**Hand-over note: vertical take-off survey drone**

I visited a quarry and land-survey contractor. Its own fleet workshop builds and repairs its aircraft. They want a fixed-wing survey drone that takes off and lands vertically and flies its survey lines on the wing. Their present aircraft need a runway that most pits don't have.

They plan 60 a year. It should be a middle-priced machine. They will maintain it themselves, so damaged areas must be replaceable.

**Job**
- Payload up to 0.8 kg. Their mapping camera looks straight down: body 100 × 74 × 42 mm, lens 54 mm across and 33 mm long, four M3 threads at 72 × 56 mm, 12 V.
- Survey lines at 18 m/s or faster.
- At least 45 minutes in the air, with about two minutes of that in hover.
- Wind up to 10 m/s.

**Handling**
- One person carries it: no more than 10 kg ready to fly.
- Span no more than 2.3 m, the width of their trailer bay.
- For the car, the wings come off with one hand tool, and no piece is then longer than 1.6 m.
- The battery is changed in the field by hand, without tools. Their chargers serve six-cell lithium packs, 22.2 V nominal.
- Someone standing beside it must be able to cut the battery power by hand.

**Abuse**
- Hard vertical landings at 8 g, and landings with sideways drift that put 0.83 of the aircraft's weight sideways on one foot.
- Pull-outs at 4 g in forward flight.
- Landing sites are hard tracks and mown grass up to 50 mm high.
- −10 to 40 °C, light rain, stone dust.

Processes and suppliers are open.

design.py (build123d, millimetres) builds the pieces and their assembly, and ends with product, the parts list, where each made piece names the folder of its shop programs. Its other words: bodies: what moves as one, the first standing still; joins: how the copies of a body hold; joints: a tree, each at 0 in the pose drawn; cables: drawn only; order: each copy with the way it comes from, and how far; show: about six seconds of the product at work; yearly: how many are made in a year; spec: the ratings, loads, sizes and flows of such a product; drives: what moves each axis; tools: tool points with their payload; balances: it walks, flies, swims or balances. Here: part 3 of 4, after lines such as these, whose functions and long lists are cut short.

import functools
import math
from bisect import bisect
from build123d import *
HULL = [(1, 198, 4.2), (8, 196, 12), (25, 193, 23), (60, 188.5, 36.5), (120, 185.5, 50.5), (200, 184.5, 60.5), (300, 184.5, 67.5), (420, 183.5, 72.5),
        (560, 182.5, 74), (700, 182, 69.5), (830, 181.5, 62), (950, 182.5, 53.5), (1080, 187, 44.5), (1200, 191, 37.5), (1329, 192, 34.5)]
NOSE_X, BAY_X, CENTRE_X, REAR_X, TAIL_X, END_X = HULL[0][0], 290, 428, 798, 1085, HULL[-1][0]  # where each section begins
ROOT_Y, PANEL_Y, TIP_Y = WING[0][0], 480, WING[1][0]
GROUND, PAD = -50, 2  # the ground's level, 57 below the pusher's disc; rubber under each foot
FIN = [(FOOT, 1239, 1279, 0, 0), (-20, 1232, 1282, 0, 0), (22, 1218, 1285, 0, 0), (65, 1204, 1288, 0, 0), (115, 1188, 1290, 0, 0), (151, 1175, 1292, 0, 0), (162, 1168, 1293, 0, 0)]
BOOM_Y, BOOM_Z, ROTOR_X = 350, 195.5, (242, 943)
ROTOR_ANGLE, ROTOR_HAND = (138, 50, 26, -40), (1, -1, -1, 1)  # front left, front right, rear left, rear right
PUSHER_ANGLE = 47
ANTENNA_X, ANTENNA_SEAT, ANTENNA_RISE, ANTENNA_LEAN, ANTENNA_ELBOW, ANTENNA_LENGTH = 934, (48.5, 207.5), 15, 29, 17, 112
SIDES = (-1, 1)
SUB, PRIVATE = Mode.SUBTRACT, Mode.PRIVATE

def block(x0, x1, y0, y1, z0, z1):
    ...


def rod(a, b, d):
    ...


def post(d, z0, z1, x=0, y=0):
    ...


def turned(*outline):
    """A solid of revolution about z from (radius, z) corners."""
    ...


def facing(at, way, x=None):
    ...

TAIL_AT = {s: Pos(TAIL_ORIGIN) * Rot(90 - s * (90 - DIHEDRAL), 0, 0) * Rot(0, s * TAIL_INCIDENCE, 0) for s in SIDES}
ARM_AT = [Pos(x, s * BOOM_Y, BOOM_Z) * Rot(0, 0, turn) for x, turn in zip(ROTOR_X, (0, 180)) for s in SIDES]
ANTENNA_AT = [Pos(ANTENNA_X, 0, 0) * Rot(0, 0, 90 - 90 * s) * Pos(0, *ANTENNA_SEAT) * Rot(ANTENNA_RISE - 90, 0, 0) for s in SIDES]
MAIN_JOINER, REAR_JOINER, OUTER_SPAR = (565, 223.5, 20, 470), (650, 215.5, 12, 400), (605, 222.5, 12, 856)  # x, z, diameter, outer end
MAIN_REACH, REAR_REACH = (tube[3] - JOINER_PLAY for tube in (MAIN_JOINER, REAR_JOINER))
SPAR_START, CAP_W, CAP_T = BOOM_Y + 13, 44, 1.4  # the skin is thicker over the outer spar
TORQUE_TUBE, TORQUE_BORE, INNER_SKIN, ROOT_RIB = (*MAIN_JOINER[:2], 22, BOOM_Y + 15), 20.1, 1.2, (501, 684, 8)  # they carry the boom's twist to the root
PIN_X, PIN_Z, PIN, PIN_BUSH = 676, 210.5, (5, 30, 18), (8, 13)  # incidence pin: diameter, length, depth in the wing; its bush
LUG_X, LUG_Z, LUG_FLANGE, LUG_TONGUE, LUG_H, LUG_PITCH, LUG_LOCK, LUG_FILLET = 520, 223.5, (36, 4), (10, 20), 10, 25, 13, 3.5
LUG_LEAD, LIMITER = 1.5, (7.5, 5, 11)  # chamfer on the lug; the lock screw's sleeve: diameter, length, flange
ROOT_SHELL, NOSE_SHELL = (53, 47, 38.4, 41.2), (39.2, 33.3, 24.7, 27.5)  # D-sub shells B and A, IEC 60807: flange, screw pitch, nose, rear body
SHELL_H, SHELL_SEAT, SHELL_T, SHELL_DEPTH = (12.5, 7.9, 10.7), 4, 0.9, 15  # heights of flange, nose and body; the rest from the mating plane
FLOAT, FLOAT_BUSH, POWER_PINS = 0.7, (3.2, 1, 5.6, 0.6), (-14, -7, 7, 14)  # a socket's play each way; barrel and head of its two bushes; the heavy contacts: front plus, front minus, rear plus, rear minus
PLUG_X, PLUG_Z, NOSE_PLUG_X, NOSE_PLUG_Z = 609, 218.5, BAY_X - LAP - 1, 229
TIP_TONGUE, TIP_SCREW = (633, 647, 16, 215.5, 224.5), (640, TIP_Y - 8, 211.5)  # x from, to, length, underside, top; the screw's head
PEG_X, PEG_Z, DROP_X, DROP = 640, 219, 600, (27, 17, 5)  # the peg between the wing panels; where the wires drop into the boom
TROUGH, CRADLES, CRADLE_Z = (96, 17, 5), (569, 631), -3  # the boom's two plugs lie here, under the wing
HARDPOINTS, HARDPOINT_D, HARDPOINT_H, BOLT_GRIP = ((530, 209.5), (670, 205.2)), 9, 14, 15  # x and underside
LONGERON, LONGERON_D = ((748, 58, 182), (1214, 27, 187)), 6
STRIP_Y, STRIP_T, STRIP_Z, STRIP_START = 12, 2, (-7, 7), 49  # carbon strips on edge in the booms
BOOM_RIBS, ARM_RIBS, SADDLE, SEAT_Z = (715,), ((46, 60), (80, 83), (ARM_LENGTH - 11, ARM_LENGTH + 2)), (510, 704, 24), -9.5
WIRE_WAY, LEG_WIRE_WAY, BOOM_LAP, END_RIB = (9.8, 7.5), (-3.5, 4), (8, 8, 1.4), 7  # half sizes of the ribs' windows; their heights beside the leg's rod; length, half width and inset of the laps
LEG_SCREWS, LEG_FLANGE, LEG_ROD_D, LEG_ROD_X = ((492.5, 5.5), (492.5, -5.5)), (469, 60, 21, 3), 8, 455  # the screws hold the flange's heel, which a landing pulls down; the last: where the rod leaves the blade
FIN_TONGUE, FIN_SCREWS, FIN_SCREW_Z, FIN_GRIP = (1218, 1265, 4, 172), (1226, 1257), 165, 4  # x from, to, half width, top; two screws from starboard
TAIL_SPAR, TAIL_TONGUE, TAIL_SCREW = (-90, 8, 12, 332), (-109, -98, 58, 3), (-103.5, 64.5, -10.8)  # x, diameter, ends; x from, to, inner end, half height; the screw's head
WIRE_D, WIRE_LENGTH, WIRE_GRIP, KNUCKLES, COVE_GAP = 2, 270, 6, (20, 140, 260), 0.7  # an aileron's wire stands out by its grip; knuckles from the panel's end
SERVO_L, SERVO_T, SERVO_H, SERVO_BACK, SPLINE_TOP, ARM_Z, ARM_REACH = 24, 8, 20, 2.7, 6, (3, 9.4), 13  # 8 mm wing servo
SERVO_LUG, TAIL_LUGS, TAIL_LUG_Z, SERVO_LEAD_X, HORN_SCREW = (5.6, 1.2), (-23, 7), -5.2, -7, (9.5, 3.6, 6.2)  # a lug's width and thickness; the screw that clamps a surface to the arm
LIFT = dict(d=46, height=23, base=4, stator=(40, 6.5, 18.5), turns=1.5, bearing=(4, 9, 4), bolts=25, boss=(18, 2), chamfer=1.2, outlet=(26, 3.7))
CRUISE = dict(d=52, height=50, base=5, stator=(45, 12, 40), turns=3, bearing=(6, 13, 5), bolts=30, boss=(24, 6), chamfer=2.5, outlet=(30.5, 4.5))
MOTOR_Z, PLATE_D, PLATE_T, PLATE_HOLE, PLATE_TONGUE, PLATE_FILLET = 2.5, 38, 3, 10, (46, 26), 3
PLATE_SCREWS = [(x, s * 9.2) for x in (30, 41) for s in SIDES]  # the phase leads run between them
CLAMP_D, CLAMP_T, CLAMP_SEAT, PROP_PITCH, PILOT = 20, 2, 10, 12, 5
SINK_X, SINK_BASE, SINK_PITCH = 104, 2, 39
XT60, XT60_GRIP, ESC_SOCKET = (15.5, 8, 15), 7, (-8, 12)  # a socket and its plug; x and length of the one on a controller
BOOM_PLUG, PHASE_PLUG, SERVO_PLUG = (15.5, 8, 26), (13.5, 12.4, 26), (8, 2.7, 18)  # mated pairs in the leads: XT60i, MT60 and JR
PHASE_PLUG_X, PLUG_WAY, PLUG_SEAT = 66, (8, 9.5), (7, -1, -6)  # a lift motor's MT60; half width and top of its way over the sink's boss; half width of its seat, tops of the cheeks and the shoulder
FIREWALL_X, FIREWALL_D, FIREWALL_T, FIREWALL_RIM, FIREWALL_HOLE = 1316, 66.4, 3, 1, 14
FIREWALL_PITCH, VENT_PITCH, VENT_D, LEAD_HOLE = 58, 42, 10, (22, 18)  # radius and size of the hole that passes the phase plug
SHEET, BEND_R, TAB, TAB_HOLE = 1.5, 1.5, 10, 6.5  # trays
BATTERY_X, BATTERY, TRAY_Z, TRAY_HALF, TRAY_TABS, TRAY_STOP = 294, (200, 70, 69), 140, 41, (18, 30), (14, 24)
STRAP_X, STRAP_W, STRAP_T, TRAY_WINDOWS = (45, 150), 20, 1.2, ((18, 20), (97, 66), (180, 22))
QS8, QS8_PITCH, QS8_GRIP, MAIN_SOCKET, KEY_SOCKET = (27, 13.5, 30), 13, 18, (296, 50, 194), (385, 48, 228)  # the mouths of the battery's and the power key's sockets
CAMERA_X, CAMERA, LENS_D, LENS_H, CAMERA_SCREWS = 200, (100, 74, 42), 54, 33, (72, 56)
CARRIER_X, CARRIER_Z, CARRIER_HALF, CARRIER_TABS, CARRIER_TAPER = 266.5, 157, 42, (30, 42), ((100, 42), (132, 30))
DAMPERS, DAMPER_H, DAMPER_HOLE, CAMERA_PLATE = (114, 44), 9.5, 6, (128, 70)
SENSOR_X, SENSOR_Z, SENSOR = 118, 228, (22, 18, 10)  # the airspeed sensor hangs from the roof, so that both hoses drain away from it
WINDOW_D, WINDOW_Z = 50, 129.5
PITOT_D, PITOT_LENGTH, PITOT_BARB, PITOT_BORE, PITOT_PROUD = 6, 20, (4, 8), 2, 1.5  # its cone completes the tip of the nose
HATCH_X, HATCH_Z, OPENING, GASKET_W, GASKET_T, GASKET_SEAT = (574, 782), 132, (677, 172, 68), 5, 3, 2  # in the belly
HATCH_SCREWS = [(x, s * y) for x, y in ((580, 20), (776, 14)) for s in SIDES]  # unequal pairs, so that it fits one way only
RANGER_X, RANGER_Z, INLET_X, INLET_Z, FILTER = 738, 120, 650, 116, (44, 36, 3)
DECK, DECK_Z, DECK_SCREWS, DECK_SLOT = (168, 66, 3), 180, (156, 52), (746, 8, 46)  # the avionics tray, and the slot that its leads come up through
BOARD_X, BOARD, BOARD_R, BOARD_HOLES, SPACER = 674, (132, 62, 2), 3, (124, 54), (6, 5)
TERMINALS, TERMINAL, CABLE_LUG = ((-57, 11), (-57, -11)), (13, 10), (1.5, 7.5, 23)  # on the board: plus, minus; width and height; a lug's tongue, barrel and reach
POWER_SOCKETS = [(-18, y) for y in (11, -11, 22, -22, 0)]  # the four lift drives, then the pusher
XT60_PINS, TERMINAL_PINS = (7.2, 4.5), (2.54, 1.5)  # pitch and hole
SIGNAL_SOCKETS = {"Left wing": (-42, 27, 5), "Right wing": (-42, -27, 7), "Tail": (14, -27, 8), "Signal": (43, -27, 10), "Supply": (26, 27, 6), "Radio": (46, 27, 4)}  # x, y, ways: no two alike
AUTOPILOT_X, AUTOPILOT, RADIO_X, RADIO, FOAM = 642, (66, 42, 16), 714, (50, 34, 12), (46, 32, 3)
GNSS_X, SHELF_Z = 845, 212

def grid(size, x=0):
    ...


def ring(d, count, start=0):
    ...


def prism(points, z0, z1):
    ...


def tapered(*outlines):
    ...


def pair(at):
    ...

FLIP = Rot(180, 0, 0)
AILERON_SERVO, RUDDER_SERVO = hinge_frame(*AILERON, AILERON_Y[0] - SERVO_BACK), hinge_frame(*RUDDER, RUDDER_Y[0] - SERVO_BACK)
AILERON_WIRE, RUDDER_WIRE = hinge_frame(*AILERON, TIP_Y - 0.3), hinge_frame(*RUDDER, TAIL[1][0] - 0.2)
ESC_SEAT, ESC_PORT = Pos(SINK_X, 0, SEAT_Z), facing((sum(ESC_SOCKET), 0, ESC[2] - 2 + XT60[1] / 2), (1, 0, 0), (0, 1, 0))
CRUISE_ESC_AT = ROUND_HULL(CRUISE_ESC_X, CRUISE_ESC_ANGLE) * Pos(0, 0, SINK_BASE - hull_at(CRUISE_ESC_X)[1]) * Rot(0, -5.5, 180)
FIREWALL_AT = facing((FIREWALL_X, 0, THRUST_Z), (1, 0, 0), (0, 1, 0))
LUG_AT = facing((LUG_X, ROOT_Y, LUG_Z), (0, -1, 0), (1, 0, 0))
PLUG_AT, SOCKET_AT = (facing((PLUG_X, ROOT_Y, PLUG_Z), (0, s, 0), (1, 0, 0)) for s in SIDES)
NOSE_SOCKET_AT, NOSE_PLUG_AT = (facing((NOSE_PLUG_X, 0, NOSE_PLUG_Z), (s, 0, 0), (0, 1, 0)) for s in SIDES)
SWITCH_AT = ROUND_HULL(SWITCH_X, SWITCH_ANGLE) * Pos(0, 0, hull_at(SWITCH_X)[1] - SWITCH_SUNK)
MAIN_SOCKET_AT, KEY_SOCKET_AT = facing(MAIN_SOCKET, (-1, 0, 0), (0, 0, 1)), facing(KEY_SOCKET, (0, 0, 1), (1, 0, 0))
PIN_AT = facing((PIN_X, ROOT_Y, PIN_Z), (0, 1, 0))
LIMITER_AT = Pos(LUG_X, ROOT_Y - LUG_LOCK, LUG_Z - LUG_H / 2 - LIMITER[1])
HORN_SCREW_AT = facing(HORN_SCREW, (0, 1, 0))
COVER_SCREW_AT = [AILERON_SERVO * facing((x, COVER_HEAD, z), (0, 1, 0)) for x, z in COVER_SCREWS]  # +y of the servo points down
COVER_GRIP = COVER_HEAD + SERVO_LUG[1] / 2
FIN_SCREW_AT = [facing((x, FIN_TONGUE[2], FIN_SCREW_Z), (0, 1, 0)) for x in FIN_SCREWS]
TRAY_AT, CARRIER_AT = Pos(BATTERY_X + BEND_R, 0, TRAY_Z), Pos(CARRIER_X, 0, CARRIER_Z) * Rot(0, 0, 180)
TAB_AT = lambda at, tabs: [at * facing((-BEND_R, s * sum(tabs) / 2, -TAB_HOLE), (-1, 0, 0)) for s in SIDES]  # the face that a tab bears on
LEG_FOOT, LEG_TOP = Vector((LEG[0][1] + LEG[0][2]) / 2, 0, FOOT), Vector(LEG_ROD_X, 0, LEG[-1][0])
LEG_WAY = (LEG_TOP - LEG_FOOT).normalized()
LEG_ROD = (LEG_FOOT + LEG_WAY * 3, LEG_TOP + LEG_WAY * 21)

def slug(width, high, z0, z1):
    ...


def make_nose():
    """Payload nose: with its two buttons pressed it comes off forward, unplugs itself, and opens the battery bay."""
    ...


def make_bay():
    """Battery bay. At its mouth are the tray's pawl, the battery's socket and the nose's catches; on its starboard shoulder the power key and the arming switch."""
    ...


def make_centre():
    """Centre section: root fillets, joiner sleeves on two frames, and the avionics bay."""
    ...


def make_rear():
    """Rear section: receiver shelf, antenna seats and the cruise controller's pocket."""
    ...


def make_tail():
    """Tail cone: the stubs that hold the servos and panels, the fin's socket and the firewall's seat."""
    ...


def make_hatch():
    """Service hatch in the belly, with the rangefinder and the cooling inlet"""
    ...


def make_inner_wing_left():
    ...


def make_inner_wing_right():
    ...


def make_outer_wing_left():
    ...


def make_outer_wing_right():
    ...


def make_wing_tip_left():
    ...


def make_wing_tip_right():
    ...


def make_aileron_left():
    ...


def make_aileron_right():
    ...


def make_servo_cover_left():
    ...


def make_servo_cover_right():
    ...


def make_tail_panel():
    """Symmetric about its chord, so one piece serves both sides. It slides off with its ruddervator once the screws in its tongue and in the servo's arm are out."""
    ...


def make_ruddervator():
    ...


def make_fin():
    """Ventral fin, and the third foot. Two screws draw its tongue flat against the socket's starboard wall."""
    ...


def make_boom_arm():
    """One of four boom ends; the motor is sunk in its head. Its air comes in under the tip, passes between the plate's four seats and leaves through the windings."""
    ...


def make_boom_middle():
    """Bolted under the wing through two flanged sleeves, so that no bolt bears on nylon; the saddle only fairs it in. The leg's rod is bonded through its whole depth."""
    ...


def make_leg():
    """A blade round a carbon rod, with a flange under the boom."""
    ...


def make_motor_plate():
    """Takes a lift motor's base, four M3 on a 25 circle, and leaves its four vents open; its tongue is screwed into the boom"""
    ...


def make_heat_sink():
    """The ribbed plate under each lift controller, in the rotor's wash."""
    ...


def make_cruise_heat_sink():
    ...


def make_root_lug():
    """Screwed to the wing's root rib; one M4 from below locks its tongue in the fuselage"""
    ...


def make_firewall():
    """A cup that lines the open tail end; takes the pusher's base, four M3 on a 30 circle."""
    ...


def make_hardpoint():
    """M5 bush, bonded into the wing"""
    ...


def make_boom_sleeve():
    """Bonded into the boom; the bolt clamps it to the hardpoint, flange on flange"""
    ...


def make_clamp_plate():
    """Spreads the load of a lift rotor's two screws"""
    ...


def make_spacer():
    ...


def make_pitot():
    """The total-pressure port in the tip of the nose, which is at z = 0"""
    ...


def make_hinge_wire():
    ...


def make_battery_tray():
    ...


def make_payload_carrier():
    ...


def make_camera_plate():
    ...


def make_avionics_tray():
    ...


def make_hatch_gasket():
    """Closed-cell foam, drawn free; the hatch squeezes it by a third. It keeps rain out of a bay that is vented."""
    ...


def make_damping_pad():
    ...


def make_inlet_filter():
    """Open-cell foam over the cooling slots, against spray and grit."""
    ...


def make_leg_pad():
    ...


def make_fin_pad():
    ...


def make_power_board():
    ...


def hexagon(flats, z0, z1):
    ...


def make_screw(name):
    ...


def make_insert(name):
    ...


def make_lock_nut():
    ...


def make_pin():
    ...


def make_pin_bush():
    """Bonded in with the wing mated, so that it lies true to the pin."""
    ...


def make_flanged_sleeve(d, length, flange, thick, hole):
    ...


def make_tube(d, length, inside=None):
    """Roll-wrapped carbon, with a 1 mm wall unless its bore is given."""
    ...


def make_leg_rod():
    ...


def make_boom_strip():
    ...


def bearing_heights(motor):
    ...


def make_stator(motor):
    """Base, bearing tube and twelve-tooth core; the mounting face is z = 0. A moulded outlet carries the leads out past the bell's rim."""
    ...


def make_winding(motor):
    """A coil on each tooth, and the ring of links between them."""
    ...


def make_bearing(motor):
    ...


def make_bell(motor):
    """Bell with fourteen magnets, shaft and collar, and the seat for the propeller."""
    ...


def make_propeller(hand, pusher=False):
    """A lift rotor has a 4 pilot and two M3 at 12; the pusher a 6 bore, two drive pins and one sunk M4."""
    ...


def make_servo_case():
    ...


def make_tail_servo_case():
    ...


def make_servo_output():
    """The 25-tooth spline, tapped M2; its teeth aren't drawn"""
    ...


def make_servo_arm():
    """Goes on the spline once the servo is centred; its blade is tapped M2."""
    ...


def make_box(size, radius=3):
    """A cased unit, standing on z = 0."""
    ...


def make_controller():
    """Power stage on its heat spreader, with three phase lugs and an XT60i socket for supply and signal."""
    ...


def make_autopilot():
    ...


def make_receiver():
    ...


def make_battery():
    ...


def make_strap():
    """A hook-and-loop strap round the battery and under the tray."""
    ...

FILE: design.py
def make_camera():
    """Looks down; its front face is z = 0."""
    with BuildPart() as camera:
        add(make_box(CAMERA, 5))
        add(turned((0, 0), (LENS_D / 2, 0), (LENS_D / 2, 3 - LENS_H), (LENS_D / 2 - 3, -LENS_H), (13, -LENS_H), (11, 2 - LENS_H), (0, 2 - LENS_H)))
        add([post(3, 0, 6, *p) for p in grid(CAMERA_SCREWS)], mode=SUB)
    return camera.part


def make_damper():
    """A rubber ball with a groove at each end for a 1.5 sheet."""
    neck, h = DAMPER_HOLE / 2, DAMPER_H
    with BuildPart() as damper:
        add(turned((1.5, -SHEET - 1.5), (3.5, -SHEET - 1.5), (4.3, -SHEET), (neck, -SHEET), (neck, 0), (4.3, 0), (6, 0.3 * h), (6, 0.7 * h), (4.3, h), (neck, h), (neck, h + SHEET), (4.3, h + SHEET), (3.5, h + SHEET + 1.5),
                   (1.5, h + SHEET + 1.5), (1.5, h), (4, 0.6 * h), (4, 0.4 * h), (1.5, 0)))
    return damper.part


def make_window():
    with BuildPart() as glass:
        Cylinder(WINDOW_D / 2, 2, align=(Align.CENTER, Align.CENTER, Align.MIN))
    return glass.part


def make_rangefinder():
    with BuildPart() as ranger:
        add(make_box((35, 21, 13)))
        add([post(10, -3, 0, x) for x in (-7, 7)])
    return ranger.part


def make_switch():
    with BuildPart() as switch:
        add([*(block(x - 1, x + 1, -0.3, 0.3, -19, -14) for x in (-2, 2)), post(9.5, -14, -4), post(7, -4, 3), post(4, 3, 8)])
    return switch.part


def make_switch_nut():
    with BuildPart() as nut:
        add(hexagon(10, 0, 1.8))
        Hole(7 / 2)
    return nut.part


def d_shape(width, high, way, *stations):
    """The keyed section of a D-sub shell; each station is a z and how much wider it is there, a side."""
    lean = high * math.tan(math.radians(10))
    corners = lambda w, h, z: [(-w, way * h, z), (lean - w, -way * h, z), (w - lean, -way * h, z), (w, way * h, z)]
    return tapered(*(corners(width / 2 + more, high / 2 + more, z) for z, more in stations))


def make_d_sub(shell, male):
    """Mates about z = 0 as the wing or the nose slides home; the lead-ins of the two shells gather 1.5 each way."""
    (flange, pitch, nose, body), face = shell, SHELL_T - SHELL_SEAT
    front = -face - 0.2
    with BuildPart() as connector:
        add([slug(body, SHELL_H[2], -SHELL_DEPTH, face), slug(flange, SHELL_H[0], -SHELL_SEAT, face)])
        add([post(2.4 if male else FLOAT_BUSH[0] + 2 * FLOAT, -SHELL_SEAT, 0, s * pitch / 2) for s in SIDES], mode=SUB)
        if male:
            add(d_shape(nose + 1.5, SHELL_H[1] + 1.3, 1, (face, 0), (front, 0)))
            add(d_shape(nose + 0.5, SHELL_H[1] + 0.4, 1, (face, 0), (front - 0.6, 0), (front, 0.3)), mode=SUB)
        else:
            add(d_shape(nose, SHELL_H[1], -1, (face, 0), (front - 1.5, 0), (front, -1)))
    return connector.part


def make_float_bush():
    """Its barrel is 0.1 longer than the socket's flange is thick, so that the screw tightens on it and leaves the socket free."""
    d, long, head, thick = FLOAT_BUSH
    return make_flanged_sleeve(d, long + thick, head, thick, 2.3)


def xt_shape(width, high, z0, z1):
    """The keyed section of an XT plug."""
    w, h = width / 2, high / 2
    return prism([(-w, -h), (w - h / 2, -h), (w, -h / 2), (w, h / 2), (w - h / 2, h), (-w, h)], z0, z1)


def make_xt_socket(width, high, length):
    """Its mouth is z = 0."""
    with BuildPart() as body:
        add(xt_shape(width, high, -length, 0))
        add(xt_shape(width - 2, high - 2, -7, 0), mode=SUB)
    return body.part


def make_xt_plug(width, high, length):
    with BuildPart() as body:
        add([xt_shape(width, high, 0, length), xt_shape(width - 1.96, high - 1.96, -7, 0)])
    return body.part

def make_power_key():
    """A QS8 plug whose two contacts are bridged inside its grip, with an eye for a lanyard."""
    with BuildPart() as key:
        add(make_xt_plug(*QS8[:2], QS8_GRIP))
        add(rod((0, -10, QS8_GRIP - 4.5), (0, 10, QS8_GRIP - 4.5), 4), mode=SUB)
    return key.part


def make_lead_plug(width, high, length):
    """A keyed plug and socket in a lead, mated at z = 0."""
    with BuildPart() as body:
        add([xt_shape(width, high, -length / 2, -0.2), xt_shape(width - 1, high - 1, -1, 1), xt_shape(width, high, 0.2, length / 2)])
    return body.part


def make_terminal():
    """A tinned brass bush on 25 pins, tapped M5."""
    wide, high = TERMINAL
    with BuildPart() as terminal:
        add(slug(wide, wide, 0, high))
        add(post(5, 2, high), mode=SUB)
    return terminal.part


def make_cable_lug():
    thick, barrel, reach = CABLE_LUG
    with BuildPart() as lug:
        add([post(10, 0, thick), block(-10, 0, -4, 4, 0, thick), rod((-8, 0, barrel / 2 + 0.2), (-reach, 0, barrel / 2 + 0.2), barrel)])
        add(post(5.3, 0, thick), mode=SUB)
    return lug.part


def make_signal_socket(name):
    """JST PH, with its plug in."""
    half = SIGNAL_SOCKETS[name][2] + 1
    with BuildPart() as body:
        add([block(-half, half, -2.25, 2.25, 0, 6), block(0.7 - half, half - 0.7, -1.6, 2.25, 6, 8)])
    return body.part


def make_bulkhead():
    """SMA bulkhead jack, 6.35 thread."""
    with BuildPart() as jack:
        add([post(6.35, -4, 4.5), hexagon(8, -6, -4), post(4, -13, -6)])
    return jack.part


def make_antenna():
    """A whip on a knuckle and a coupling nut."""
    knuckle = Pos(0, 0, ANTENNA_ELBOW) * Rot(90 - ANTENNA_RISE - ANTENNA_LEAN, 0, 0)
    with BuildPart() as antenna:
        add(turned((0, -1.5), (4.7, -1.5), (4.7, 7), (3.8, 9), (3.8, ANTENNA_ELBOW), (0, ANTENNA_ELBOW)))
        add(knuckle * turned((0, -4), (4.4, -4), (4.4, 55), (2, 100), (2, ANTENNA_LENGTH - 1), (1, ANTENNA_LENGTH + 1), (0, ANTENNA_LENGTH + 1)))
        add(post(6.35, -2, 5.5), mode=SUB)
    return antenna.part


# ---------------------------------------------------------------- where the copies are
STAND = Pos(0, 0, -GROUND)  # sets the feet on the floor at 0; copies, joints and leads all pass through it
LIFT_AT = [Pos(at.position) * Pos(0, 0, MOTOR_Z) * Rot(0, 0, turn) * FLIP for at, turn in zip(ARM_AT, (0, 0, 180, 180))]
BELL_AT = [Pos(at.position) * Rot(0, 0, angle) * FLIP for at, angle in zip(LIFT_AT, ROTOR_ANGLE)]
HUB_AT = [at * Pos(0, 0, LIFT["height"] + LIFT["boss"][1]) for at in BELL_AT]
PUSHER_AT = FIREWALL_AT * Rot(0, 0, PUSHER_ANGLE)
PUSHER_HUB_AT = PUSHER_AT * Pos(0, 0, CRUISE["height"] + CRUISE["boss"][1])
ESC_AT = [*(at * ESC_SEAT for at in ARM_AT), CRUISE_ESC_AT]
SERVO_AT = [*pair(AILERON_SERVO), *(TAIL_AT[s] * RUDDER_SERVO for s in SIDES)]
WIRE_AT = [*pair(AILERON_WIRE * Pos(0, 0, WIRE_GRIP)), *(TAIL_AT[s] * RUDDER_WIRE for s in SIDES)]
BOOM_AT = [Pos(0, s * BOOM_Y, BOOM_Z) for s in SIDES]
LEG_AT = [Pos(0, s * BOOM_Y, 0) for s in SIDES]
BOARD_AT = Pos(BOARD_X, 0, DECK_Z - SPACER[1]) * FLIP
PARTS_AT = BOARD_AT * Pos(0, 0, BOARD[2])
TERMINAL_AT = [PARTS_AT * Pos(x, y, TERMINAL[1]) for x, y in TERMINALS]
POWER_SOCKET_AT = [PARTS_AT * Pos(x, y, XT60[2]) for x, y in POWER_SOCKETS]
SIGNAL_AT = {name: PARTS_AT * Pos(x, y, 0) for name, (x, y, _) in SIGNAL_SOCKETS.items()}
CRUISE_AT = FIREWALL_AT * Rot(0, 0, -90)  # its leads leave at the bottom
ALONG = lambda x, z: facing((x, 0, z), (1, 0, 0), (0, 1, 0))
BOOM_PLUG_AT = [at * ALONG(x, CRADLE_Z + BOOM_PLUG[1] / 2) * Rot(0, turn, 0) for x, turn in zip(CRADLES, (0, 180)) for at in BOOM_AT]  # +z is the wing's half
PHASE_PLUG_AT = [*(at * ALONG(PHASE_PLUG_X, PHASE_PLUG[1] / 2 - WIRE_WAY[1]) for at in ARM_AT), ALONG(1256, FIN_TONGUE[3] + 1.5 + PHASE_PLUG[1] / 2)]
SERVO_PLUG_AT = [at * Pos(SERVO_LEAD_X, 0, -41) for at in SERVO_AT]
CAMERA_PLATE_AT = Pos(CAMERA_X, 0, CARRIER_Z + SHEET + DAMPER_H)
DECK_TOP = DECK_Z + DECK[2]

# Every machine screw that has no lock nut carries a nylon locking patch, which isn't drawn
# Screws in heat-set inserts: the screw, the insert, the faces that the inserts are flush with, and the grip from there to the head
FIXINGS = {
    "Carrier": ("ISO4762 M3x6", "INSERT M3x4", TAB_AT(CARRIER_AT, CARRIER_TABS), SHEET),
    "Hatch": ("ISO4762 M3x8", "INSERT M3x4", [Pos(x, y, HATCH_Z) * FLIP for x, y in HATCH_SCREWS], 4),
    "Avionics": ("ISO7380 M3x8", "INSERT M3x4", [Pos(x, y, DECK_TOP) * FLIP for x, y in grid(DECK_SCREWS, OPENING[0])], DECK[2]),
    "Firewall": ("ISO4762 M3x8", "INSERT M3x4", [FIREWALL_AT * Pos(x, y, -FIREWALL_T) for x, y in ring(FIREWALL_PITCH, 4, 45)], FIREWALL_T),
    "Fin": ("ISO7380 M4x10", "INSERT M4x6", FIN_SCREW_AT, FIN_GRIP),
    "Tail": ("ISO10642 M3x12", "INSERT M3x6", pair(TAIL_AT[1] * Pos(*TAIL_SCREW[:2], -TAIL_TONGUE[3]) * FLIP), -TAIL_SCREW[2] - TAIL_TONGUE[3]),
    "Tip": ("ISO10642 M3x8", "INSERT M3x4", pair(Pos(*TIP_SCREW[:2], TIP_TONGUE[3]) * FLIP), TIP_TONGUE[3] - TIP_SCREW[2]),
    "Lug": ("ISO10642 M3x8", "INSERT M3x4", [at * Pos(s * LUG_PITCH / 2, 0, -LUG_FLANGE[1]) for at in pair(LUG_AT) for s in SIDES], LUG_FLANGE[1] - 0.04),
    "Plate": ("ISO7380 M3x6", "INSERT M3x4", [at * Pos(*p, MOTOR_Z + PLATE_T) * FLIP for at in ARM_AT for p in PLATE_SCREWS], PLATE_T),
    "Sink": ("ISO4762 M2x6", "INSERT M2x4", [at * Pos(s * SINK_PITCH / 2, 0, 0) * FLIP for at in ESC_AT for s in SIDES], SINK_BASE),
    "Leg": ("ISO7380 M3x8", "INSERT M3x4", [at * Pos(*p, SEAT_Z) * FLIP for at in BOOM_AT for p in LEG_SCREWS], LEG_FLANGE[3]),
    "Cover": ("ISO10642 M2x10", "INSERT M2x3", [pair(at)[k] * Pos(0, 0, -COVER_GRIP) for k in (0, 1) for at in COVER_SCREW_AT], COVER_GRIP),
    "Servo": ("ISO4762 M2x5", "INSERT M2x3", [at * Pos(x, 0, TAIL_LUG_Z) for at in SERVO_AT[2:] for x in TAIL_LUGS], SERVO_LUG[1]),
}
EARS = lambda places, shell, z: [at * Pos(s * shell[1] / 2, 0, z - SHELL_SEAT) for at in places for s in SIDES]  # over a connector's two screws
FLOAT_TOP = FLOAT_BUSH[1] + FLOAT_BUSH[3]
ROOT_BUSH_AT, NOSE_BUSH_AT = EARS(pair(SOCKET_AT), ROOT_SHELL, FLOAT_TOP), EARS([NOSE_SOCKET_AT], NOSE_SHELL, FLOAT_TOP)
SCREWS = {
    **{f"{name} screw": (screw, [at * Pos(0, 0, grip) for at in faces]) for name, (screw, _, faces, grip) in FIXINGS.items()},
    "Horn screw": ("ISO10642 M2x5", [*pair(AILERON_SERVO * HORN_SCREW_AT), *(at * HORN_SCREW_AT for at in SERVO_AT[2:])]),
    "Arm screw": ("ISO10642 M2x8", [at * Pos(0, 0, ARM_Z[1]) for at in SERVO_AT]),
    "Lift motor screw": ("ISO10642 M3x6", [at * Pos(x, y, MOTOR_Z + PLATE_T - 0.04) for at in ARM_AT for x, y in ring(LIFT["bolts"], 4, 45)]),
    "Rotor screw": ("ISO7380 M3x16", [at * Pos(x, y, CLAMP_SEAT + CLAMP_T) for at in HUB_AT for x, y in ring(PROP_PITCH, 2)]),
    "Cruise motor screw": ("ISO4762 M3x8", [FIREWALL_AT * Pos(x, y, -FIREWALL_T) * FLIP for x, y in ring(CRUISE["bolts"], 4, 45)]),
    "Pusher screw": ("ISO4762 M4x16", [PUSHER_HUB_AT * Pos(0, 0, CLAMP_SEAT)]),
    "Boom bolt": ("ISO4762 M5x25", [Pos(x, s * BOOM_Y, z - BOLT_GRIP) * FLIP for s in SIDES for x, z in HARDPOINTS]),
    "Wing lock screw": ("ISO4762 M4x12", pair(LIMITER_AT * FLIP)),
    "Connector screw": ("TAPPING 2.2x6.5", [*EARS(pair(PLUG_AT), ROOT_SHELL, SHELL_T), *ROOT_BUSH_AT, *EARS([NOSE_PLUG_AT], NOSE_SHELL, SHELL_T), *NOSE_BUSH_AT]),
    "Terminal screw": ("ISO4762 M5x8", [at * Pos(0, 0, CABLE_LUG[0]) for at in TERMINAL_AT]),
    "Board screw": ("ISO4762 M3x16", [PARTS_AT * Pos(x, y, 0) for x, y in grid(BOARD_HOLES)]),
    "Camera screw": ("ISO7380 M3x6", [CAMERA_PLATE_AT * Pos(x, y, 0) * FLIP for x, y in grid(CAMERA_SCREWS)]),
}
INSERTS = {f"{name} insert": (insert, faces) for name, (_, insert, faces, _) in FIXINGS.items()}


def screws(name):
    return [STAND * at * make_screw(SCREWS[name][0]) for at in SCREWS[name][1]]


def inserts(name):
    return [STAND * at * make_insert(INSERTS[name][0]) for at in INSERTS[name][1]]


def placed(piece, places):
    return [STAND * at * piece for at in places]


def across(tube, y):
    return facing((tube[0], y, tube[1]), (0, 1, 0))


if __name__ == "__main__":
    longeron = Vector(LONGERON[1]) - Vector(LONGERON[0])
    assembly = Compound(children=[
        STAND * make_centre(),  # Centre section-1
        STAND * make_bay(),  # Battery bay-1
        STAND * make_nose(),  # Payload nose-1
        STAND * make_rear(),  # Rear section-1
        STAND * make_tail(),  # Tail cone-1
        STAND * make_hatch(),  # Hatch-1
        STAND * make_fin(),  # Fin-1
        STAND * make_inner_wing_left(),  # Inner wing left-1
        STAND * make_inner_wing_right(),  # Inner wing right-1
        STAND * make_outer_wing_left(),  # Outer wing left-1
        STAND * make_outer_wing_right(),  # Outer wing right-1
        STAND * make_wing_tip_left(),  # Wing tip left-1
        STAND * make_wing_tip_right(),  # Wing tip right-1
        STAND * make_aileron_left(),  # Aileron left-1
        STAND * make_aileron_right(),  # Aileron right-1
        STAND * make_servo_cover_left(),  # Servo cover left-1
        STAND * make_servo_cover_right(),  # Servo cover right-1
        *placed(make_tail_panel(), TAIL_AT.values()),  # Tail panel
        *placed(make_ruddervator(), TAIL_AT.values()),  # Ruddervator
        *placed(make_boom_middle(), BOOM_AT),  # Boom middle
        *placed(make_boom_arm(), ARM_AT),  # Boom arm
        *placed(make_leg(), LEG_AT),  # Leg
        *placed(make_leg_pad(), [at * Pos(LEG_FOOT.X, 0, GROUND) for at in LEG_AT]),  # Leg pad
        STAND * Pos((FIN[0][1] + FIN[0][2]) / 2, 0, GROUND) * make_fin_pad(),  # Fin pad-1
        *placed(make_hinge_wire(), WIRE_AT),  # Hinge wire
        *placed(make_motor_plate(), [at * Pos(0, 0, MOTOR_Z) for at in ARM_AT]),  # Motor plate
        *placed(make_heat_sink(), [at * FLIP for at in ESC_AT[:4]]),  # Heat sink
        STAND * CRUISE_ESC_AT * FLIP * make_cruise_heat_sink(),  # Cruise heat sink-1
        *placed(make_root_lug(), [Pos(LUG_X, s * ROOT_Y, LUG_Z - LUG_H / 2) * Rot(0, 0, 90 + 90 * s) for s in SIDES]),  # Root lug
        *placed(make_hardpoint(), [Pos(x, s * BOOM_Y, z) for s in SIDES for x, z in HARDPOINTS]),  # Hardpoint
        *placed(make_boom_sleeve(), [Pos(x, s * BOOM_Y, z) * FLIP for s in SIDES for x, z in HARDPOINTS]),  # Boom sleeve
        *placed(make_clamp_plate(), [at * Pos(0, 0, CLAMP_SEAT) for at in HUB_AT]),  # Clamp plate
        STAND * FIREWALL_AT * make_firewall(),  # Firewall-1
        STAND * facing((NOSE_X - PITOT_PROUD, 0, HULL[0][1]), (1, 0, 0)) * make_pitot(),  # Pitot-1
        STAND * TRAY_AT * make_battery_tray(),  # Battery tray-1
        STAND * CARRIER_AT * make_payload_carrier(),  # Payload carrier-1
        STAND * CAMERA_PLATE_AT * make_camera_plate(),  # Camera plate-1
        STAND * Pos(OPENING[0], 0, DECK_Z) * make_avionics_tray(),  # Avionics tray-1
        STAND * Pos(OPENING[0], 0, HATCH_Z - GASKET_SEAT) * make_hatch_gasket(),  # Hatch gasket-1
        STAND * Pos(INLET_X, 0, INLET_Z) * make_inlet_filter(),  # Inlet filter-1
        *placed(make_damping_pad(), [Pos(x, 0, DECK_TOP) for x in (AUTOPILOT_X, RADIO_X)]),  # Damping pad
        STAND * BOARD_AT * make_power_board(),  # Power board-1
        *placed(make_spacer(), [BOARD_AT * Pos(x, y, -SPACER[1]) for x, y in grid(BOARD_HOLES)]),  # Spacer
        STAND * across(MAIN_JOINER, -MAIN_REACH) * make_tube(MAIN_JOINER[2], 2 * MAIN_REACH),  # Main joiner-1
        STAND * across(REAR_JOINER, -REAR_REACH) * make_tube(REAR_JOINER[2], 2 * REAR_REACH),  # Rear joiner-1
        *placed(make_tube(TORQUE_TUBE[2], TORQUE_TUBE[3] - ROOT_Y, TORQUE_BORE), pair(across(TORQUE_TUBE, ROOT_Y))),  # Torque tube
        *placed(make_pin(), pair(PIN_AT * Pos(0, 0, PIN[2] - PIN[1]))),  # Incidence pin
        *placed(make_pin_bush(), pair(PIN_AT)),  # Pin bush
        *placed(make_flanged_sleeve(*LIMITER, 1, 4.5), pair(LIMITER_AT)),  # Lock sleeve
        *placed(make_tube(OUTER_SPAR[2], OUTER_SPAR[3] - SPAR_START), pair(across(OUTER_SPAR, SPAR_START))),  # Outer spar
        *placed(make_tube(TAIL_SPAR[1], TAIL_SPAR[3] - TAIL_SPAR[2]), [at * facing((TAIL_SPAR[0], TAIL_SPAR[2], 0), (0, 1, 0)) for at in TAIL_AT.values()]),  # Tail spar
        *placed(make_tube(LONGERON_D, longeron.length), pair(facing(LONGERON[0], longeron))),  # Longeron
        *placed(make_boom_strip(), [at * Pos(sum(ROTOR_X) / 2, s * STRIP_Y, sum(STRIP_Z) / 2) for at in BOOM_AT for s in SIDES]),  # Boom strip
        *placed(make_leg_rod(), [at * facing(LEG_ROD[0], LEG_WAY) for at in LEG_AT]),  # Leg rod
        *placed(make_stator(LIFT), LIFT_AT),  # Lift stator
        *placed(make_winding(LIFT), LIFT_AT),  # Lift winding
        *placed(make_bearing(LIFT), [at * Pos(0, 0, z) for at in LIFT_AT for z in bearing_heights(LIFT)]),  # Lift bearing
        *placed(make_bell(LIFT), BELL_AT),  # Lift bell
        STAND * HUB_AT[0] * make_propeller(ROTOR_HAND[0]),  # Front left rotor-1
        STAND * HUB_AT[1] * make_propeller(ROTOR_HAND[1]),  # Front right rotor-1
        STAND * HUB_AT[2] * make_propeller(ROTOR_HAND[2]),  # Rear left rotor-1
        STAND * HUB_AT[3] * make_propeller(ROTOR_HAND[3]),  # Rear right rotor-1
        STAND * CRUISE_AT * make_stator(CRUISE),  # Cruise stator-1
        STAND * CRUISE_AT * make_winding(CRUISE),  # Cruise winding-1
        *placed(make_bearing(CRUISE), [FIREWALL_AT * Pos(0, 0, z) for z in bearing_heights(CRUISE)]),  # Cruise bearing
        STAND * PUSHER_AT * make_bell(CRUISE),  # Cruise bell-1
        STAND * PUSHER_HUB_AT * make_propeller(1, pusher=True),  # Pusher propeller-1
        *placed(make_controller(), ESC_AT),  # Motor controller
        *placed(make_xt_plug(*XT60[:2], XT60_GRIP), [at * ESC_PORT for at in ESC_AT]),  # Controller plug
        *placed(make_lead_plug(*PHASE_PLUG), PHASE_PLUG_AT),  # Phase plug
        *placed(make_lead_plug(*BOOM_PLUG), BOOM_PLUG_AT),  # Boom plug
        *placed(make_lead_plug(*SERVO_PLUG), SERVO_PLUG_AT),  # Servo plug
        *placed(make_servo_case(), SERVO_AT[:2]),  # Servo case
        *placed(make_servo_output(), SERVO_AT[:2]),  # Servo output
        *placed(make_tail_servo_case(), SERVO_AT[2:]),  # Tail servo case
        *placed(make_servo_output(), SERVO_AT[2:]),  # Tail servo output
        *placed(make_servo_arm(), SERVO_AT),  # Servo arm
        STAND * Pos(BATTERY_X, 0, TRAY_Z + SHEET) * make_battery(),  # Battery-1
        *placed(make_strap(), [TRAY_AT * Pos(x, 0, 0) for x in STRAP_X]),  # Battery strap
        STAND * CAMERA_PLATE_AT * Pos(0, 0, SHEET) * make_camera(),  # Camera-1
        *placed(make_damper(), [Pos(x, y, CARRIER_Z + SHEET) for x, y in grid(DAMPERS, CAMERA_X)]),  # Damper
        STAND * Pos(CAMERA_X, 0, WINDOW_Z) * make_window(),  # Camera window-1
        STAND * Pos(SENSOR_X, 0, SENSOR_Z) * FLIP * make_box(SENSOR),  # Airspeed sensor-1
        STAND * Pos(AUTOPILOT_X, 0, DECK_TOP + FOAM[2]) * make_autopilot(),  # Autopilot-1
        STAND * Pos(RADIO_X, 0, DECK_TOP + FOAM[2]) * make_box(RADIO),  # Radio-1
        STAND * Pos(GNSS_X, 0, SHELF_Z) * make_receiver(),  # Satellite receiver-1
        STAND * Pos(RANGER_X, 0, RANGER_Z) * make_rangefinder(),  # Rangefinder-1
        STAND * SWITCH_AT * make_switch(),  # Arming switch-1
        STAND * SWITCH_AT * make_switch_nut(),  # Switch nut-1
        *placed(make_d_sub(ROOT_SHELL, True), [facing((PLUG_X, s * ROOT_Y, PLUG_Z), (0, -s, 0), (s, 0, 0)) for s in SIDES]),  # Root plug
        *placed(make_d_sub(ROOT_SHELL, False), [facing((PLUG_X, s * ROOT_Y, PLUG_Z), (0, s, 0), (s, 0, 0)) for s in SIDES]),  # Root socket
        STAND * NOSE_PLUG_AT * make_d_sub(NOSE_SHELL, True),  # Nose plug-1
        STAND * NOSE_SOCKET_AT * make_d_sub(NOSE_SHELL, False),  # Nose socket-1
        *placed(make_float_bush(), [at * FLIP for at in ROOT_BUSH_AT]),  # Root float bush
        *placed(make_float_bush(), [at * FLIP for at in NOSE_BUSH_AT]),  # Nose float bush
        STAND * MAIN_SOCKET_AT * make_xt_socket(*QS8),  # Main socket-1
        STAND * MAIN_SOCKET_AT * make_xt_plug(*QS8[:2], QS8_GRIP),  # Main plug-1
        STAND * KEY_SOCKET_AT * make_xt_socket(*QS8),  # Key socket-1
        STAND * KEY_SOCKET_AT * make_power_key(),  # Power key-1
        *placed(make_terminal(), [at * Pos(0, 0, -TERMINAL[1]) for at in TERMINAL_AT]),  # Board terminal
        *placed(make_cable_lug(), TERMINAL_AT),  # Cable lug
        *placed(make_xt_socket(*XT60), POWER_SOCKET_AT),  # Power socket
        *placed(make_xt_plug(*XT60[:2], XT60_GRIP), POWER_SOCKET_AT),  # Power plug
        STAND * SIGNAL_AT["Signal"] * make_signal_socket("Signal"),  # Signal connector-1
        STAND * SIGNAL_AT["Supply"] * make_signal_socket("Supply"),  # Supply connector-1
        STAND * SIGNAL_AT["Radio"] * make_signal_socket("Radio"),  # Radio connector-1
        STAND * SIGNAL_AT["Left wing"] * make_signal_socket("Left wing"),  # Left wing connector-1
        STAND * SIGNAL_AT["Right wing"] * make_signal_socket("Right wing"),  # Right wing connector-1
        STAND * SIGNAL_AT["Tail"] * make_signal_socket("Tail"),  # Tail connector-1
        *placed(make_bulkhead(), ANTENNA_AT),  # Antenna jack
        *placed(make_antenna(), ANTENNA_AT),  # Antenna
        *placed(make_lock_nut(), [Pos(x, y, DECK_TOP) for x, y in grid(BOARD_HOLES, BOARD_X)]),  # Board nut
        *inserts("Carrier insert"),  # Carrier insert
        *screws("Carrier screw"),  # Carrier screw
        *inserts("Hatch insert"),  # Hatch insert
        *screws("Hatch screw"),  # Hatch screw
        *inserts("Avionics insert"),  # Avionics insert
        *screws("Avionics screw"),  # Avionics screw
        *inserts("Firewall insert"),  # Firewall insert
        *screws("Firewall screw"),  # Firewall screw
        *inserts("Fin insert"),  # Fin insert
        *screws("Fin screw"),  # Fin screw
        *inserts("Tail insert"),  # Tail insert
        *screws("Tail screw"),  # Tail screw
        *inserts("Tip insert"),  # Tip insert
        *screws("Tip screw"),  # Tip screw
        *inserts("Lug insert"),  # Lug insert
        *screws("Lug screw"),  # Lug screw
        *inserts("Plate insert"),  # Plate insert
        *screws("Plate screw"),  # Plate screw
        *inserts("Sink insert"),  # Sink insert
        *screws("Sink screw"),  # Sink screw
        *inserts("Leg insert"),  # Leg insert
        *screws("Leg screw"),  # Leg screw
        *inserts("Cover insert"),  # Cover insert
        *screws("Cover screw"),  # Cover screw
        *inserts("Servo insert"),  # Servo insert
        *screws("Servo screw"),  # Servo screw
        *screws("Arm screw"),  # Arm screw
        *screws("Horn screw"),  # Horn screw
        *screws("Terminal screw"),  # Terminal screw
        *screws("Lift motor screw"),  # Lift motor screw
        *screws("Rotor screw"),  # Rotor screw
        *screws("Cruise motor screw"),  # Cruise motor screw
        *screws("Pusher screw"),  # Pusher screw
        *screws("Boom bolt"),  # Boom bolt
        *screws("Wing lock screw"),  # Wing lock screw
        *screws("Connector screw"),  # Connector screw
        *screws("Board screw"),  # Board screw
        *screws("Camera screw"),  # Camera screw
    ])


# ---------------------------------------------------------------- the product
LIGHT, DARK, SLATE = "#d9dad1 paint", "#454545 paint", "#565656 paint"
BLACK_ANODISED, ALLOY, SHEET_ALLOY = "black anodised", "aluminium 6061-T6", "aluminium 5052-H32"
LIFT_MOTOR, CRUISE_MOTOR = "brushless outrunner motor 4012, 450 rpm/V, 22.2 V 700 W", "brushless outrunner motor 4528, 450 rpm/V, 22.2 V 900 W"
SERVO, TAIL_SERVO = (f"digital wing servo 8 mm, 8.4 V, 0.5 N m, metal gears, {lugs} lugs" for lugs in ("flat", "upright"))
ROOT_SOCKET, NOSE_SOCKET = "D-sub 9W4 socket, 4 x 40 A and 5 signal contacts, with float bushes", "D-sub socket, 15 ways, with float bushes"
QS8_RATING = "8 mm contacts, 110 A lasting and 300 A peak"
HANDS = ("left", "right")
ROTORS = [f"{end} {hand} rotor" for end in ("front", "rear") for hand in HANDS]
SURFACES = [f"{hand} {kind}" for kind in ("aileron", "ruddervator") for hand in HANDS]
PROPELLERS = [f"{name.capitalize()}-1" for name in ROTORS]
FLAPS = ["Aileron left-1", "Aileron right-1", "Ruddervator-1", "Ruddervator-2"]
SERVOS = [[f"{kind} case-{n}", f"{kind} output-{n}"] for kind in ("Servo", "Tail servo") for n in (1, 2)]
SINKS = [*(f"Heat sink-{k}" for k in range(1, 5)), "Cruise heat sink-1"]
BOARD_PARTS = ["Board terminal-1", "Board terminal-2", *(f"Power socket-{k}" for k in range(1, 6)), *(f"{name} connector-1" for name in SIGNAL_SOCKETS)]
UP, DOWN, FORE, AFT = (0, 0, 1), (0, 0, -1), (-1, 0, 0), (1, 0, 0)


def made(name, material, finish):
    return {name: {"folder": name.lower().replace(" ", "_"), "material": material, "finish": finish}}


def bought(what, finish, grams=None, **more):
    return {"bought": what, "finish": finish, **({"grams": grams} if grams else {}), **more}


def carbon(what, area, length):
    return bought(f"carbon fibre {what}, {length:.0f} long", "#1c1c1e plastic", round(area * length * 1.55e-3), material="carbon fibre")


def tube_area(d):
    return math.pi * (d - 1)


def thread(d, pitch, a, b, male=False):
    return {"male": male, "d": d, "pitch": pitch, "from": list(a), "to": list(b)}


def base_threads(motor):
    return [thread(3, 0.5, (x, y, 0), (x, y, motor["base"])) for x, y in ring(motor["bolts"], 4, 45)]


def axis_of(at):
    return [round(v, 5) for v in Plane(at).z_dir]


def each(name, *numbers):
    return [f"{name}-{n}" for n in numbers]


def put(copies, way=None, travel=30, **more):
    return {"put": [copies] if isinstance(copies, str) else copies, **({"from": list(way), "travel": travel} if way else {}), **more}


def drive_in(name, *numbers, travel=30):
    """Steps that put screws or inserts in along their axes; those that go the same way share a step."""
    places, ways = {**SCREWS, **INSERTS}[name][1], {}
    for n in numbers or range(1, len(places) + 1):
        ways.setdefault(tuple(axis_of(places[n - 1])), []).append(f"{name}-{n}")
    return [put(copies, way, travel) for way, copies in ways.items()]


def group(name, *steps_):
    return {"group": name, "steps": list(steps_)}


def lift_motor(k):
    return [f"Lift stator-{k}", f"Lift winding-{k}", *each("Lift bearing", 2 * k - 1, 2 * k), f"Lift bell-{k}"]

def controller_steps(k):
    way = [-v for v in axis_of(ESC_AT[k - 1])]
    return [*drive_in("Sink insert", 2 * k - 1, 2 * k), group(f"controller {k}", put(SINKS[k - 1]), put(f"Motor controller-{k}", axis_of(ESC_AT[k - 1])), put(f"Controller plug-{k}", axis_of(ESC_AT[k - 1] * ESC_PORT), 12)),
            put(f"@controller {k}", way), *drive_in("Sink screw", 2 * k - 1, 2 * k)]


def boom_steps(n):
    """The boom's loom is threaded, and its plugs put on, while the middle is still open at both ends."""
    steps_ = [put(f"Boom middle-{n}"), put(each("Boom sleeve", 2 * n - 1, 2 * n), UP), put(each("Boom plug", n, n + 2), UP), put(each("Boom strip", 2 * n - 1, 2 * n), FORE, 520), put(f"Boom arm-{n}", FORE, 140), put(f"Boom arm-{n + 2}", AFT, 140)]
    for k in (n, n + 2):
        four = range(4 * k - 3, 4 * k + 1)
        steps_ += [*drive_in("Plate insert", *four), put(f"Phase plug-{k}", path=[list(Plane(ARM_AT[k - 1]).x_dir * -34), [0, 0, -30]]),
                   group(f"lift drive {k}", put(lift_motor(k)), put(f"Motor plate-{k}", UP), *drive_in("Lift motor screw", *four)),
                   put(f"@lift drive {k}", DOWN, 40), *drive_in("Plate screw", *four), *controller_steps(k)]
    return [*steps_, *drive_in("Leg insert", 2 * n - 1, 2 * n), group(f"leg {n}", put(f"Leg-{n}"), put(f"Leg rod-{n}", LEG_WAY, 250), put(f"Leg pad-{n}", DOWN)),
            put(f"@leg {n}", -LEG_WAY), *drive_in("Leg screw", 2 * n - 1, 2 * n)]


def wing_steps(n):
    hand, out, inward, two = HANDS[n - 1], (0, SIDES[n - 1], 0), (0, -SIDES[n - 1], 0), (2 * n - 1, 2 * n)
    servo, under = Plane(SERVO_AT[n - 1]), axis_of(pair(COVER_SCREW_AT[0])[n - 1])
    return [put(f"Inner wing {hand}-1"), put(f"Torque tube-{n}", inward, 250), put(f"Incidence pin-{n}", inward), put(each("Hardpoint", *two), DOWN), *drive_in("Lug insert", *two), put(f"Root lug-{n}", inward), *drive_in("Lug screw", *two),
            put(f"Root plug-{n}", inward), *drive_in("Connector screw", *two), put(f"Outer spar-{n}", out, 130), put(f"Outer wing {hand}-1", out, 370), *drive_in("Cover insert", *two),
            put(f"Servo plug-{n}", path=[list(servo.z_dir * 31), list(Vector(under) * 30)]), group(f"{hand} servo", put(SERVOS[n - 1]), put(f"Servo arm-{n}", servo.z_dir), *drive_in("Arm screw", n)),
            put(f"@{hand} servo", under), put(f"Servo cover {hand}-1", under), *drive_in("Cover screw", *two),
            put(FLAPS[n - 1], servo.x_dir, 40), put(f"Hinge wire-{n}", servo.z_dir, 280), *drive_in("Horn screw", n),
            group(f"{hand} tip", put(f"Wing tip {hand}-1"), *drive_in("Tip insert", n)), put(f"@{hand} tip", out), *drive_in("Tip screw", n),
            group(f"{hand} boom", *boom_steps(n)), put(f"@{hand} boom", DOWN, 40), *drive_in("Boom bolt", *two, travel=45)]


def tail_steps(n):
    span, servo = Plane(TAIL_AT[SIDES[n - 1]]).y_dir, Plane(SERVO_AT[n + 1])
    return [*drive_in("Servo insert", 2 * n - 1, 2 * n), put(f"Servo plug-{n + 2}", servo.z_dir, 60), put(SERVOS[n + 1], servo.z_dir), *drive_in("Servo screw", 2 * n - 1, 2 * n),
            put(f"Servo arm-{n + 2}", servo.z_dir), *drive_in("Arm screw", n + 2),
            group(f"tail panel {n}", put(f"Tail panel-{n}"), *drive_in("Tail insert", n), put(f"Tail spar-{n}", -span, 270), put(FLAPS[n + 1], servo.x_dir, 40), put(f"Hinge wire-{n + 2}", servo.z_dir, 280)),
            put(f"@tail panel {n}", span, 80), *drive_in("Tail screw", n), *drive_in("Horn screw", n + 2)]


CRUISE_PARTS = ["Cruise stator-1", "Cruise winding-1", *each("Cruise bearing", 1, 2), "Cruise bell-1"]
LONGERON_WAYS = [axis_of(at) for at in pair(facing(LONGERON[0], Vector(LONGERON[1]) - Vector(LONGERON[0])))]
ORDER = [
    put("Centre section-1"), *drive_in("Avionics insert", travel=70), *drive_in("Hatch insert"),
    *(step for n, s in enumerate(SIDES, 1) for step in (put([f"Root socket-{n}", *each("Root float bush", 2 * n - 1, 2 * n)], (0, s, 0)), put(f"Pin bush-{n}", (0, s, 0)))),
    *drive_in("Connector screw", 5, 6, 7, 8), put(each("Lock sleeve", 1, 2), DOWN),
    group("bay", put("Battery bay-1"), put("Key socket-1", UP, 60), put("Main socket-1", FORE, 70), put("Arming switch-1", [-v for v in axis_of(SWITCH_AT)], 15), put("Switch nut-1", axis_of(SWITCH_AT)),
          put(["Nose socket-1", *each("Nose float bush", 1, 2)], FORE), *drive_in("Connector screw", 11, 12)),
    put("@bay", FORE),
    group("rear", put("Rear section-1"), put("Satellite receiver-1", FORE, 100),
          *(step for n, at in enumerate(ANTENNA_AT, 1) for step in (put(f"Antenna jack-{n}", [-v for v in axis_of(at)], 12), put(f"Antenna-{n}", axis_of(at)))), *controller_steps(5)),
    put("@rear", AFT), put("Tail cone-1", AFT), *(put(f"Longeron-{n}", way, 600) for n, way in enumerate(LONGERON_WAYS, 1)),
    group("fin", put("Fin-1"), *drive_in("Fin insert"), put("Fin pad-1", DOWN)), put("@fin", DOWN), *drive_in("Fin screw", travel=45),
    *tail_steps(1), *tail_steps(2), *drive_in("Firewall insert"), put("Phase plug-5", AFT, 95),
    group("cruise drive", put(CRUISE_PARTS), put("Firewall-1", FORE), *drive_in("Cruise motor screw")), put("@cruise drive", AFT), *drive_in("Firewall screw", travel=70),
    group("avionics", put("Power board-1"), put(BOARD_PARTS, DOWN), *drive_in("Board screw"),
          put(each("Spacer", 1, 2, 3, 4), UP), put("Avionics tray-1", UP), put(each("Board nut", 1, 2, 3, 4), UP), put(each("Damping pad", 1, 2), UP), put(["Autopilot-1", "Radio-1"], UP)),
    put("@avionics", DOWN, 110), *drive_in("Avionics screw", travel=80), put(each("Power plug", *range(1, 6)), DOWN, 60), put(each("Cable lug", 1, 2), DOWN, 70), *drive_in("Terminal screw", travel=70),
    put("Main joiner-1", (0, 1, 0), 620), put("Rear joiner-1", (0, 1, 0), 550),
    *(step for n, hand in enumerate(HANDS, 1) for step in (group(f"{hand} wing", *wing_steps(n)), put(f"@{hand} wing", (0, SIDES[n - 1], 0), 360), *drive_in("Wing lock screw", n))),
    put(PROPELLERS, DOWN), put(each("Clamp plate", 1, 2, 3, 4), DOWN), *drive_in("Rotor screw"), put("Pusher propeller-1", AFT), *drive_in("Pusher screw"),
    group("battery", put("Battery tray-1"), put("Battery-1", UP), put(each("Battery strap", 1, 2), in_place="threaded")), put("@battery", FORE, 270), put("Main plug-1", FORE, 50),
    group("nose", put("Payload nose-1"), put("Pitot-1", FORE), put("Camera window-1", DOWN), *drive_in("Carrier insert"), put("Airspeed sensor-1", path=[[0, 0, -18], [195, 0, 0]]), put("Nose plug-1", AFT), *drive_in("Connector screw", 9, 10),
          group("payload", put("Camera plate-1"), put("Camera-1", UP, 45), *drive_in("Camera screw"), put(each("Damper", 1, 2, 3, 4), DOWN), put("Payload carrier-1", DOWN, 40)),
          put("@payload", AFT, 195), *drive_in("Carrier screw")),
    put("@nose", FORE, 45),
    group("hatch", put("Hatch-1"), put("Hatch gasket-1", UP), put("Inlet filter-1", UP), put("Rangefinder-1", UP)), put("@hatch", DOWN), *drive_in("Hatch screw"),
    put("Power key-1", UP),
]

INSERT_HOSTS = {"Carrier": ["Payload nose-1"], "Servo": ["Tail cone-1"], "Hatch": ["Centre section-1"], "Avionics": ["Centre section-1"], "Firewall": ["Tail cone-1"], "Fin": ["Fin-1"],
                "Tail": each("Tail panel", 1, 2), "Tip": [f"Wing tip {h}-1" for h in HANDS], "Lug": [f"Inner wing {h}-1" for h in HANDS], "Plate": each("Boom arm", 1, 2, 3, 4), "Sink": [*each("Boom arm", 1, 2, 3, 4), "Rear section-1"],
                "Leg": each("Boom middle", 1, 2), "Cover": [f"Outer wing {h}-1" for h in HANDS]}
BONDS = [("Battery bay-1", "Centre section-1"), ("Rear section-1", "Centre section-1"), ("Tail cone-1", "Rear section-1"), ("Fin pad-1", "Fin-1"), ("Pitot-1", "Payload nose-1"), ("Camera window-1", "Payload nose-1"),
         ("Airspeed sensor-1", "Payload nose-1"), ("Satellite receiver-1", "Rear section-1"), ("Rangefinder-1", "Hatch-1"), ("Hatch gasket-1", "Hatch-1"), ("Inlet filter-1", "Hatch-1"),
         ("Antenna jack-1", "Rear section-1"), ("Antenna jack-2", "Rear section-1"), ("Main socket-1", "Battery bay-1"), ("Key socket-1", "Battery bay-1"),
         ("Damping pad-1", "Avionics tray-1"), ("Damping pad-2", "Avionics tray-1"), ("Autopilot-1", "Damping pad-1"), ("Radio-1", "Damping pad-2"),
         *((f"Motor controller-{k}", sink) for k, sink in enumerate(SINKS, 1))]  # by heat-conducting tape
for n, hand in enumerate(HANDS, 1):
    inner, outer, middle = f"Inner wing {hand}-1", f"Outer wing {hand}-1", f"Boom middle-{n}"
    BONDS += [(outer, inner), (f"Outer spar-{n}", inner), (f"Outer spar-{n}", outer), *((bush, inner) for bush in each("Hardpoint", 2 * n - 1, 2 * n)),
              *((f"Longeron-{n}", section) for section in ("Centre section-1", "Rear section-1", "Tail cone-1")), (f"Tail spar-{n}", f"Tail panel-{n}"), (f"Hinge wire-{n + 2}", f"Tail panel-{n}"),
              *((arm, middle) for arm in each("Boom arm", n, n + 2)), *((strip, host) for strip in each("Boom strip", 2 * n - 1, 2 * n) for host in (middle, *each("Boom arm", n, n + 2))),
              (f"Torque tube-{n}", inner), (f"Incidence pin-{n}", inner), (f"Pin bush-{n}", "Centre section-1"), (f"Lock sleeve-{n}", "Centre section-1"), *((bush, middle) for bush in each("Boom sleeve", 2 * n - 1, 2 * n)),
              (f"Leg rod-{n}", f"Leg-{n}"), (f"Leg rod-{n}", middle), (f"Leg pad-{n}", f"Leg-{n}")]

RED, BLACK, GREY, SIGNAL = "red silicone", "black silicone", "grey rubber", "orange rubber"


def cable(d, finish, *corners):
    """A lead along straight runs, with a bend of a little over three diameters at each corner."""
    corners = [Vector(c) for c in corners]
    ways = [(b - a).normalized() for a, b in zip(corners, corners[1:])]
    points = [(corners[0], ways[0])]
    for corner, before, after in zip(corners[1:], ways, ways[1:]):
        back = max(3.1 * d * math.tan(math.radians(before.get_angle(after)) / 2), 1.5)
        points += [(corner - before * back, before), (corner + after * back, after)]
    points.append((corners[-1], ways[-1]))
    points = [p for p, q in zip(points, points[1:]) if (q[0] - p[0]).dot(p[1]) > 0.5] + points[-1:]
    return {"d": d, "finish": finish, "through": [["airframe", [round(v, 2) for v in p + STAND.position], [round(v, 3) for v in way]] for p, way in points]}


def on(at, *point):
    return (at * Pos(*point)).position


def service_loop(x, y, z, size, way, drift):
    """The corners of one upright turn in a lead that runs along x; it pays out nearly four times its size."""
    return [(x + way * size / 2, y, z), (x + way * size / 2, y + drift / 3, z + size), (x - way * size / 2, y + 2 * drift / 3, z + size), (x - way * size / 2, y + drift, z)]


def power_pin(k, pole):
    return on(POWER_SOCKET_AT[k], pole * XT60_PINS[0] / 2, 0, XT60_GRIP)


def from_board(name, along, d, *corners):
    """Leaves a signal connector downward and turns toward the corners that follow."""
    pin = on(SIGNAL_AT[name], along, 0, 8)
    return cable(d, SIGNAL, pin, pin - Vector(0, 0, 3.3 * d), *corners)


SUPPLY_LEADS = ((3.5, RED, -3.6, 0), (3.5, BLACK, 3.6, 0), (1.6, SIGNAL, 0, 2.5))  # at every XT60i, minus on the chamfered side: diameter, colour, across, up
PHASE_PINS = ((-1, -3.2, -2.6), (0, 0, 2.6), (1, 3.2, -2.6))  # at an MT60


def root_cables(n):
    """From the board to one root socket."""
    s, inside = SIDES[n], ROOT_Y - SHELL_DEPTH
    leads = [from_board(f"{HANDS[n].capitalize()} wing", 0, 3, (636, s * 47, 155), (632, s * 47, 196), (PLUG_X + 4, s * 58, PLUG_Z + 8), (PLUG_X, s * 85, PLUG_Z), (PLUG_X, s * inside, PLUG_Z))]
    for (k, pole), rise, x in zip(((n, -1), (n, 1), (n + 2, -1), (n + 2, 1)), (605.5, 611, 619, 625), POWER_PINS):
        pin = power_pin(k, pole)
        leads.append(cable(3.5, BLACK if pole > 0 else RED, pin, (pin.X, pin.Y, 139), (rise, s * 52, 139), (rise, s * 57, 199), (PLUG_X + x, s * 80, PLUG_Z - 1), (PLUG_X + x, s * inside, PLUG_Z)))
    return leads


def wing_cables(n):
    """From a root plug to the boom's two plugs and the servo's; they snake between the ribs, and draw out far enough to be plugged by hand."""
    s, outside, leads, servo = SIDES[n], ROOT_Y + SHELL_DEPTH, [], SERVO_PLUG_AT[n]
    for way, k, pins in ((-1, n, POWER_PINS[:2]), (1, n + 2, POWER_PINS[2:])):
        heights = (*(219, 222.8)[::-s * way], 225.8)  # the lead that drops first lies lowest
        for (d, colour, across_, up), pin, high in zip(SUPPLY_LEADS, (*pins, 2 * way), heights):
            end, x = on(BOOM_PLUG_AT[k], across_, up, BOOM_PLUG[2] / 2), DROP_X + way * (6.5 - up / 2)
            snake = [(x + 5, s * 195, high), (x + 22, s * 231, high - 2), (x, s * 268, high), (x + 22, s * 298, high - 2), (x, s * 326, high)]
            leads.append(cable(d, colour, (PLUG_X + pin, s * outside, PLUG_Z), (PLUG_X + pin, s * 152, PLUG_Z), *snake, (x, end.Y, high), (x, end.Y, end.Z), end))
    return [*leads, cable(2.2, SIGNAL, (PLUG_X, s * outside, PLUG_Z - 3), (PLUG_X, s * 150, PLUG_Z - 3), (622, s * 180, 214.8), (626, s * 300, 213.6), (628, s * 338, 218), (628, s * 432, PLUG_Z), (650, s * 460, 218),
                          (664, s * 432, 216), (688, s * 440, 213), on(servo, 0, 0, -22), on(servo, 0, 0, -SERVO_PLUG[2] / 2))]
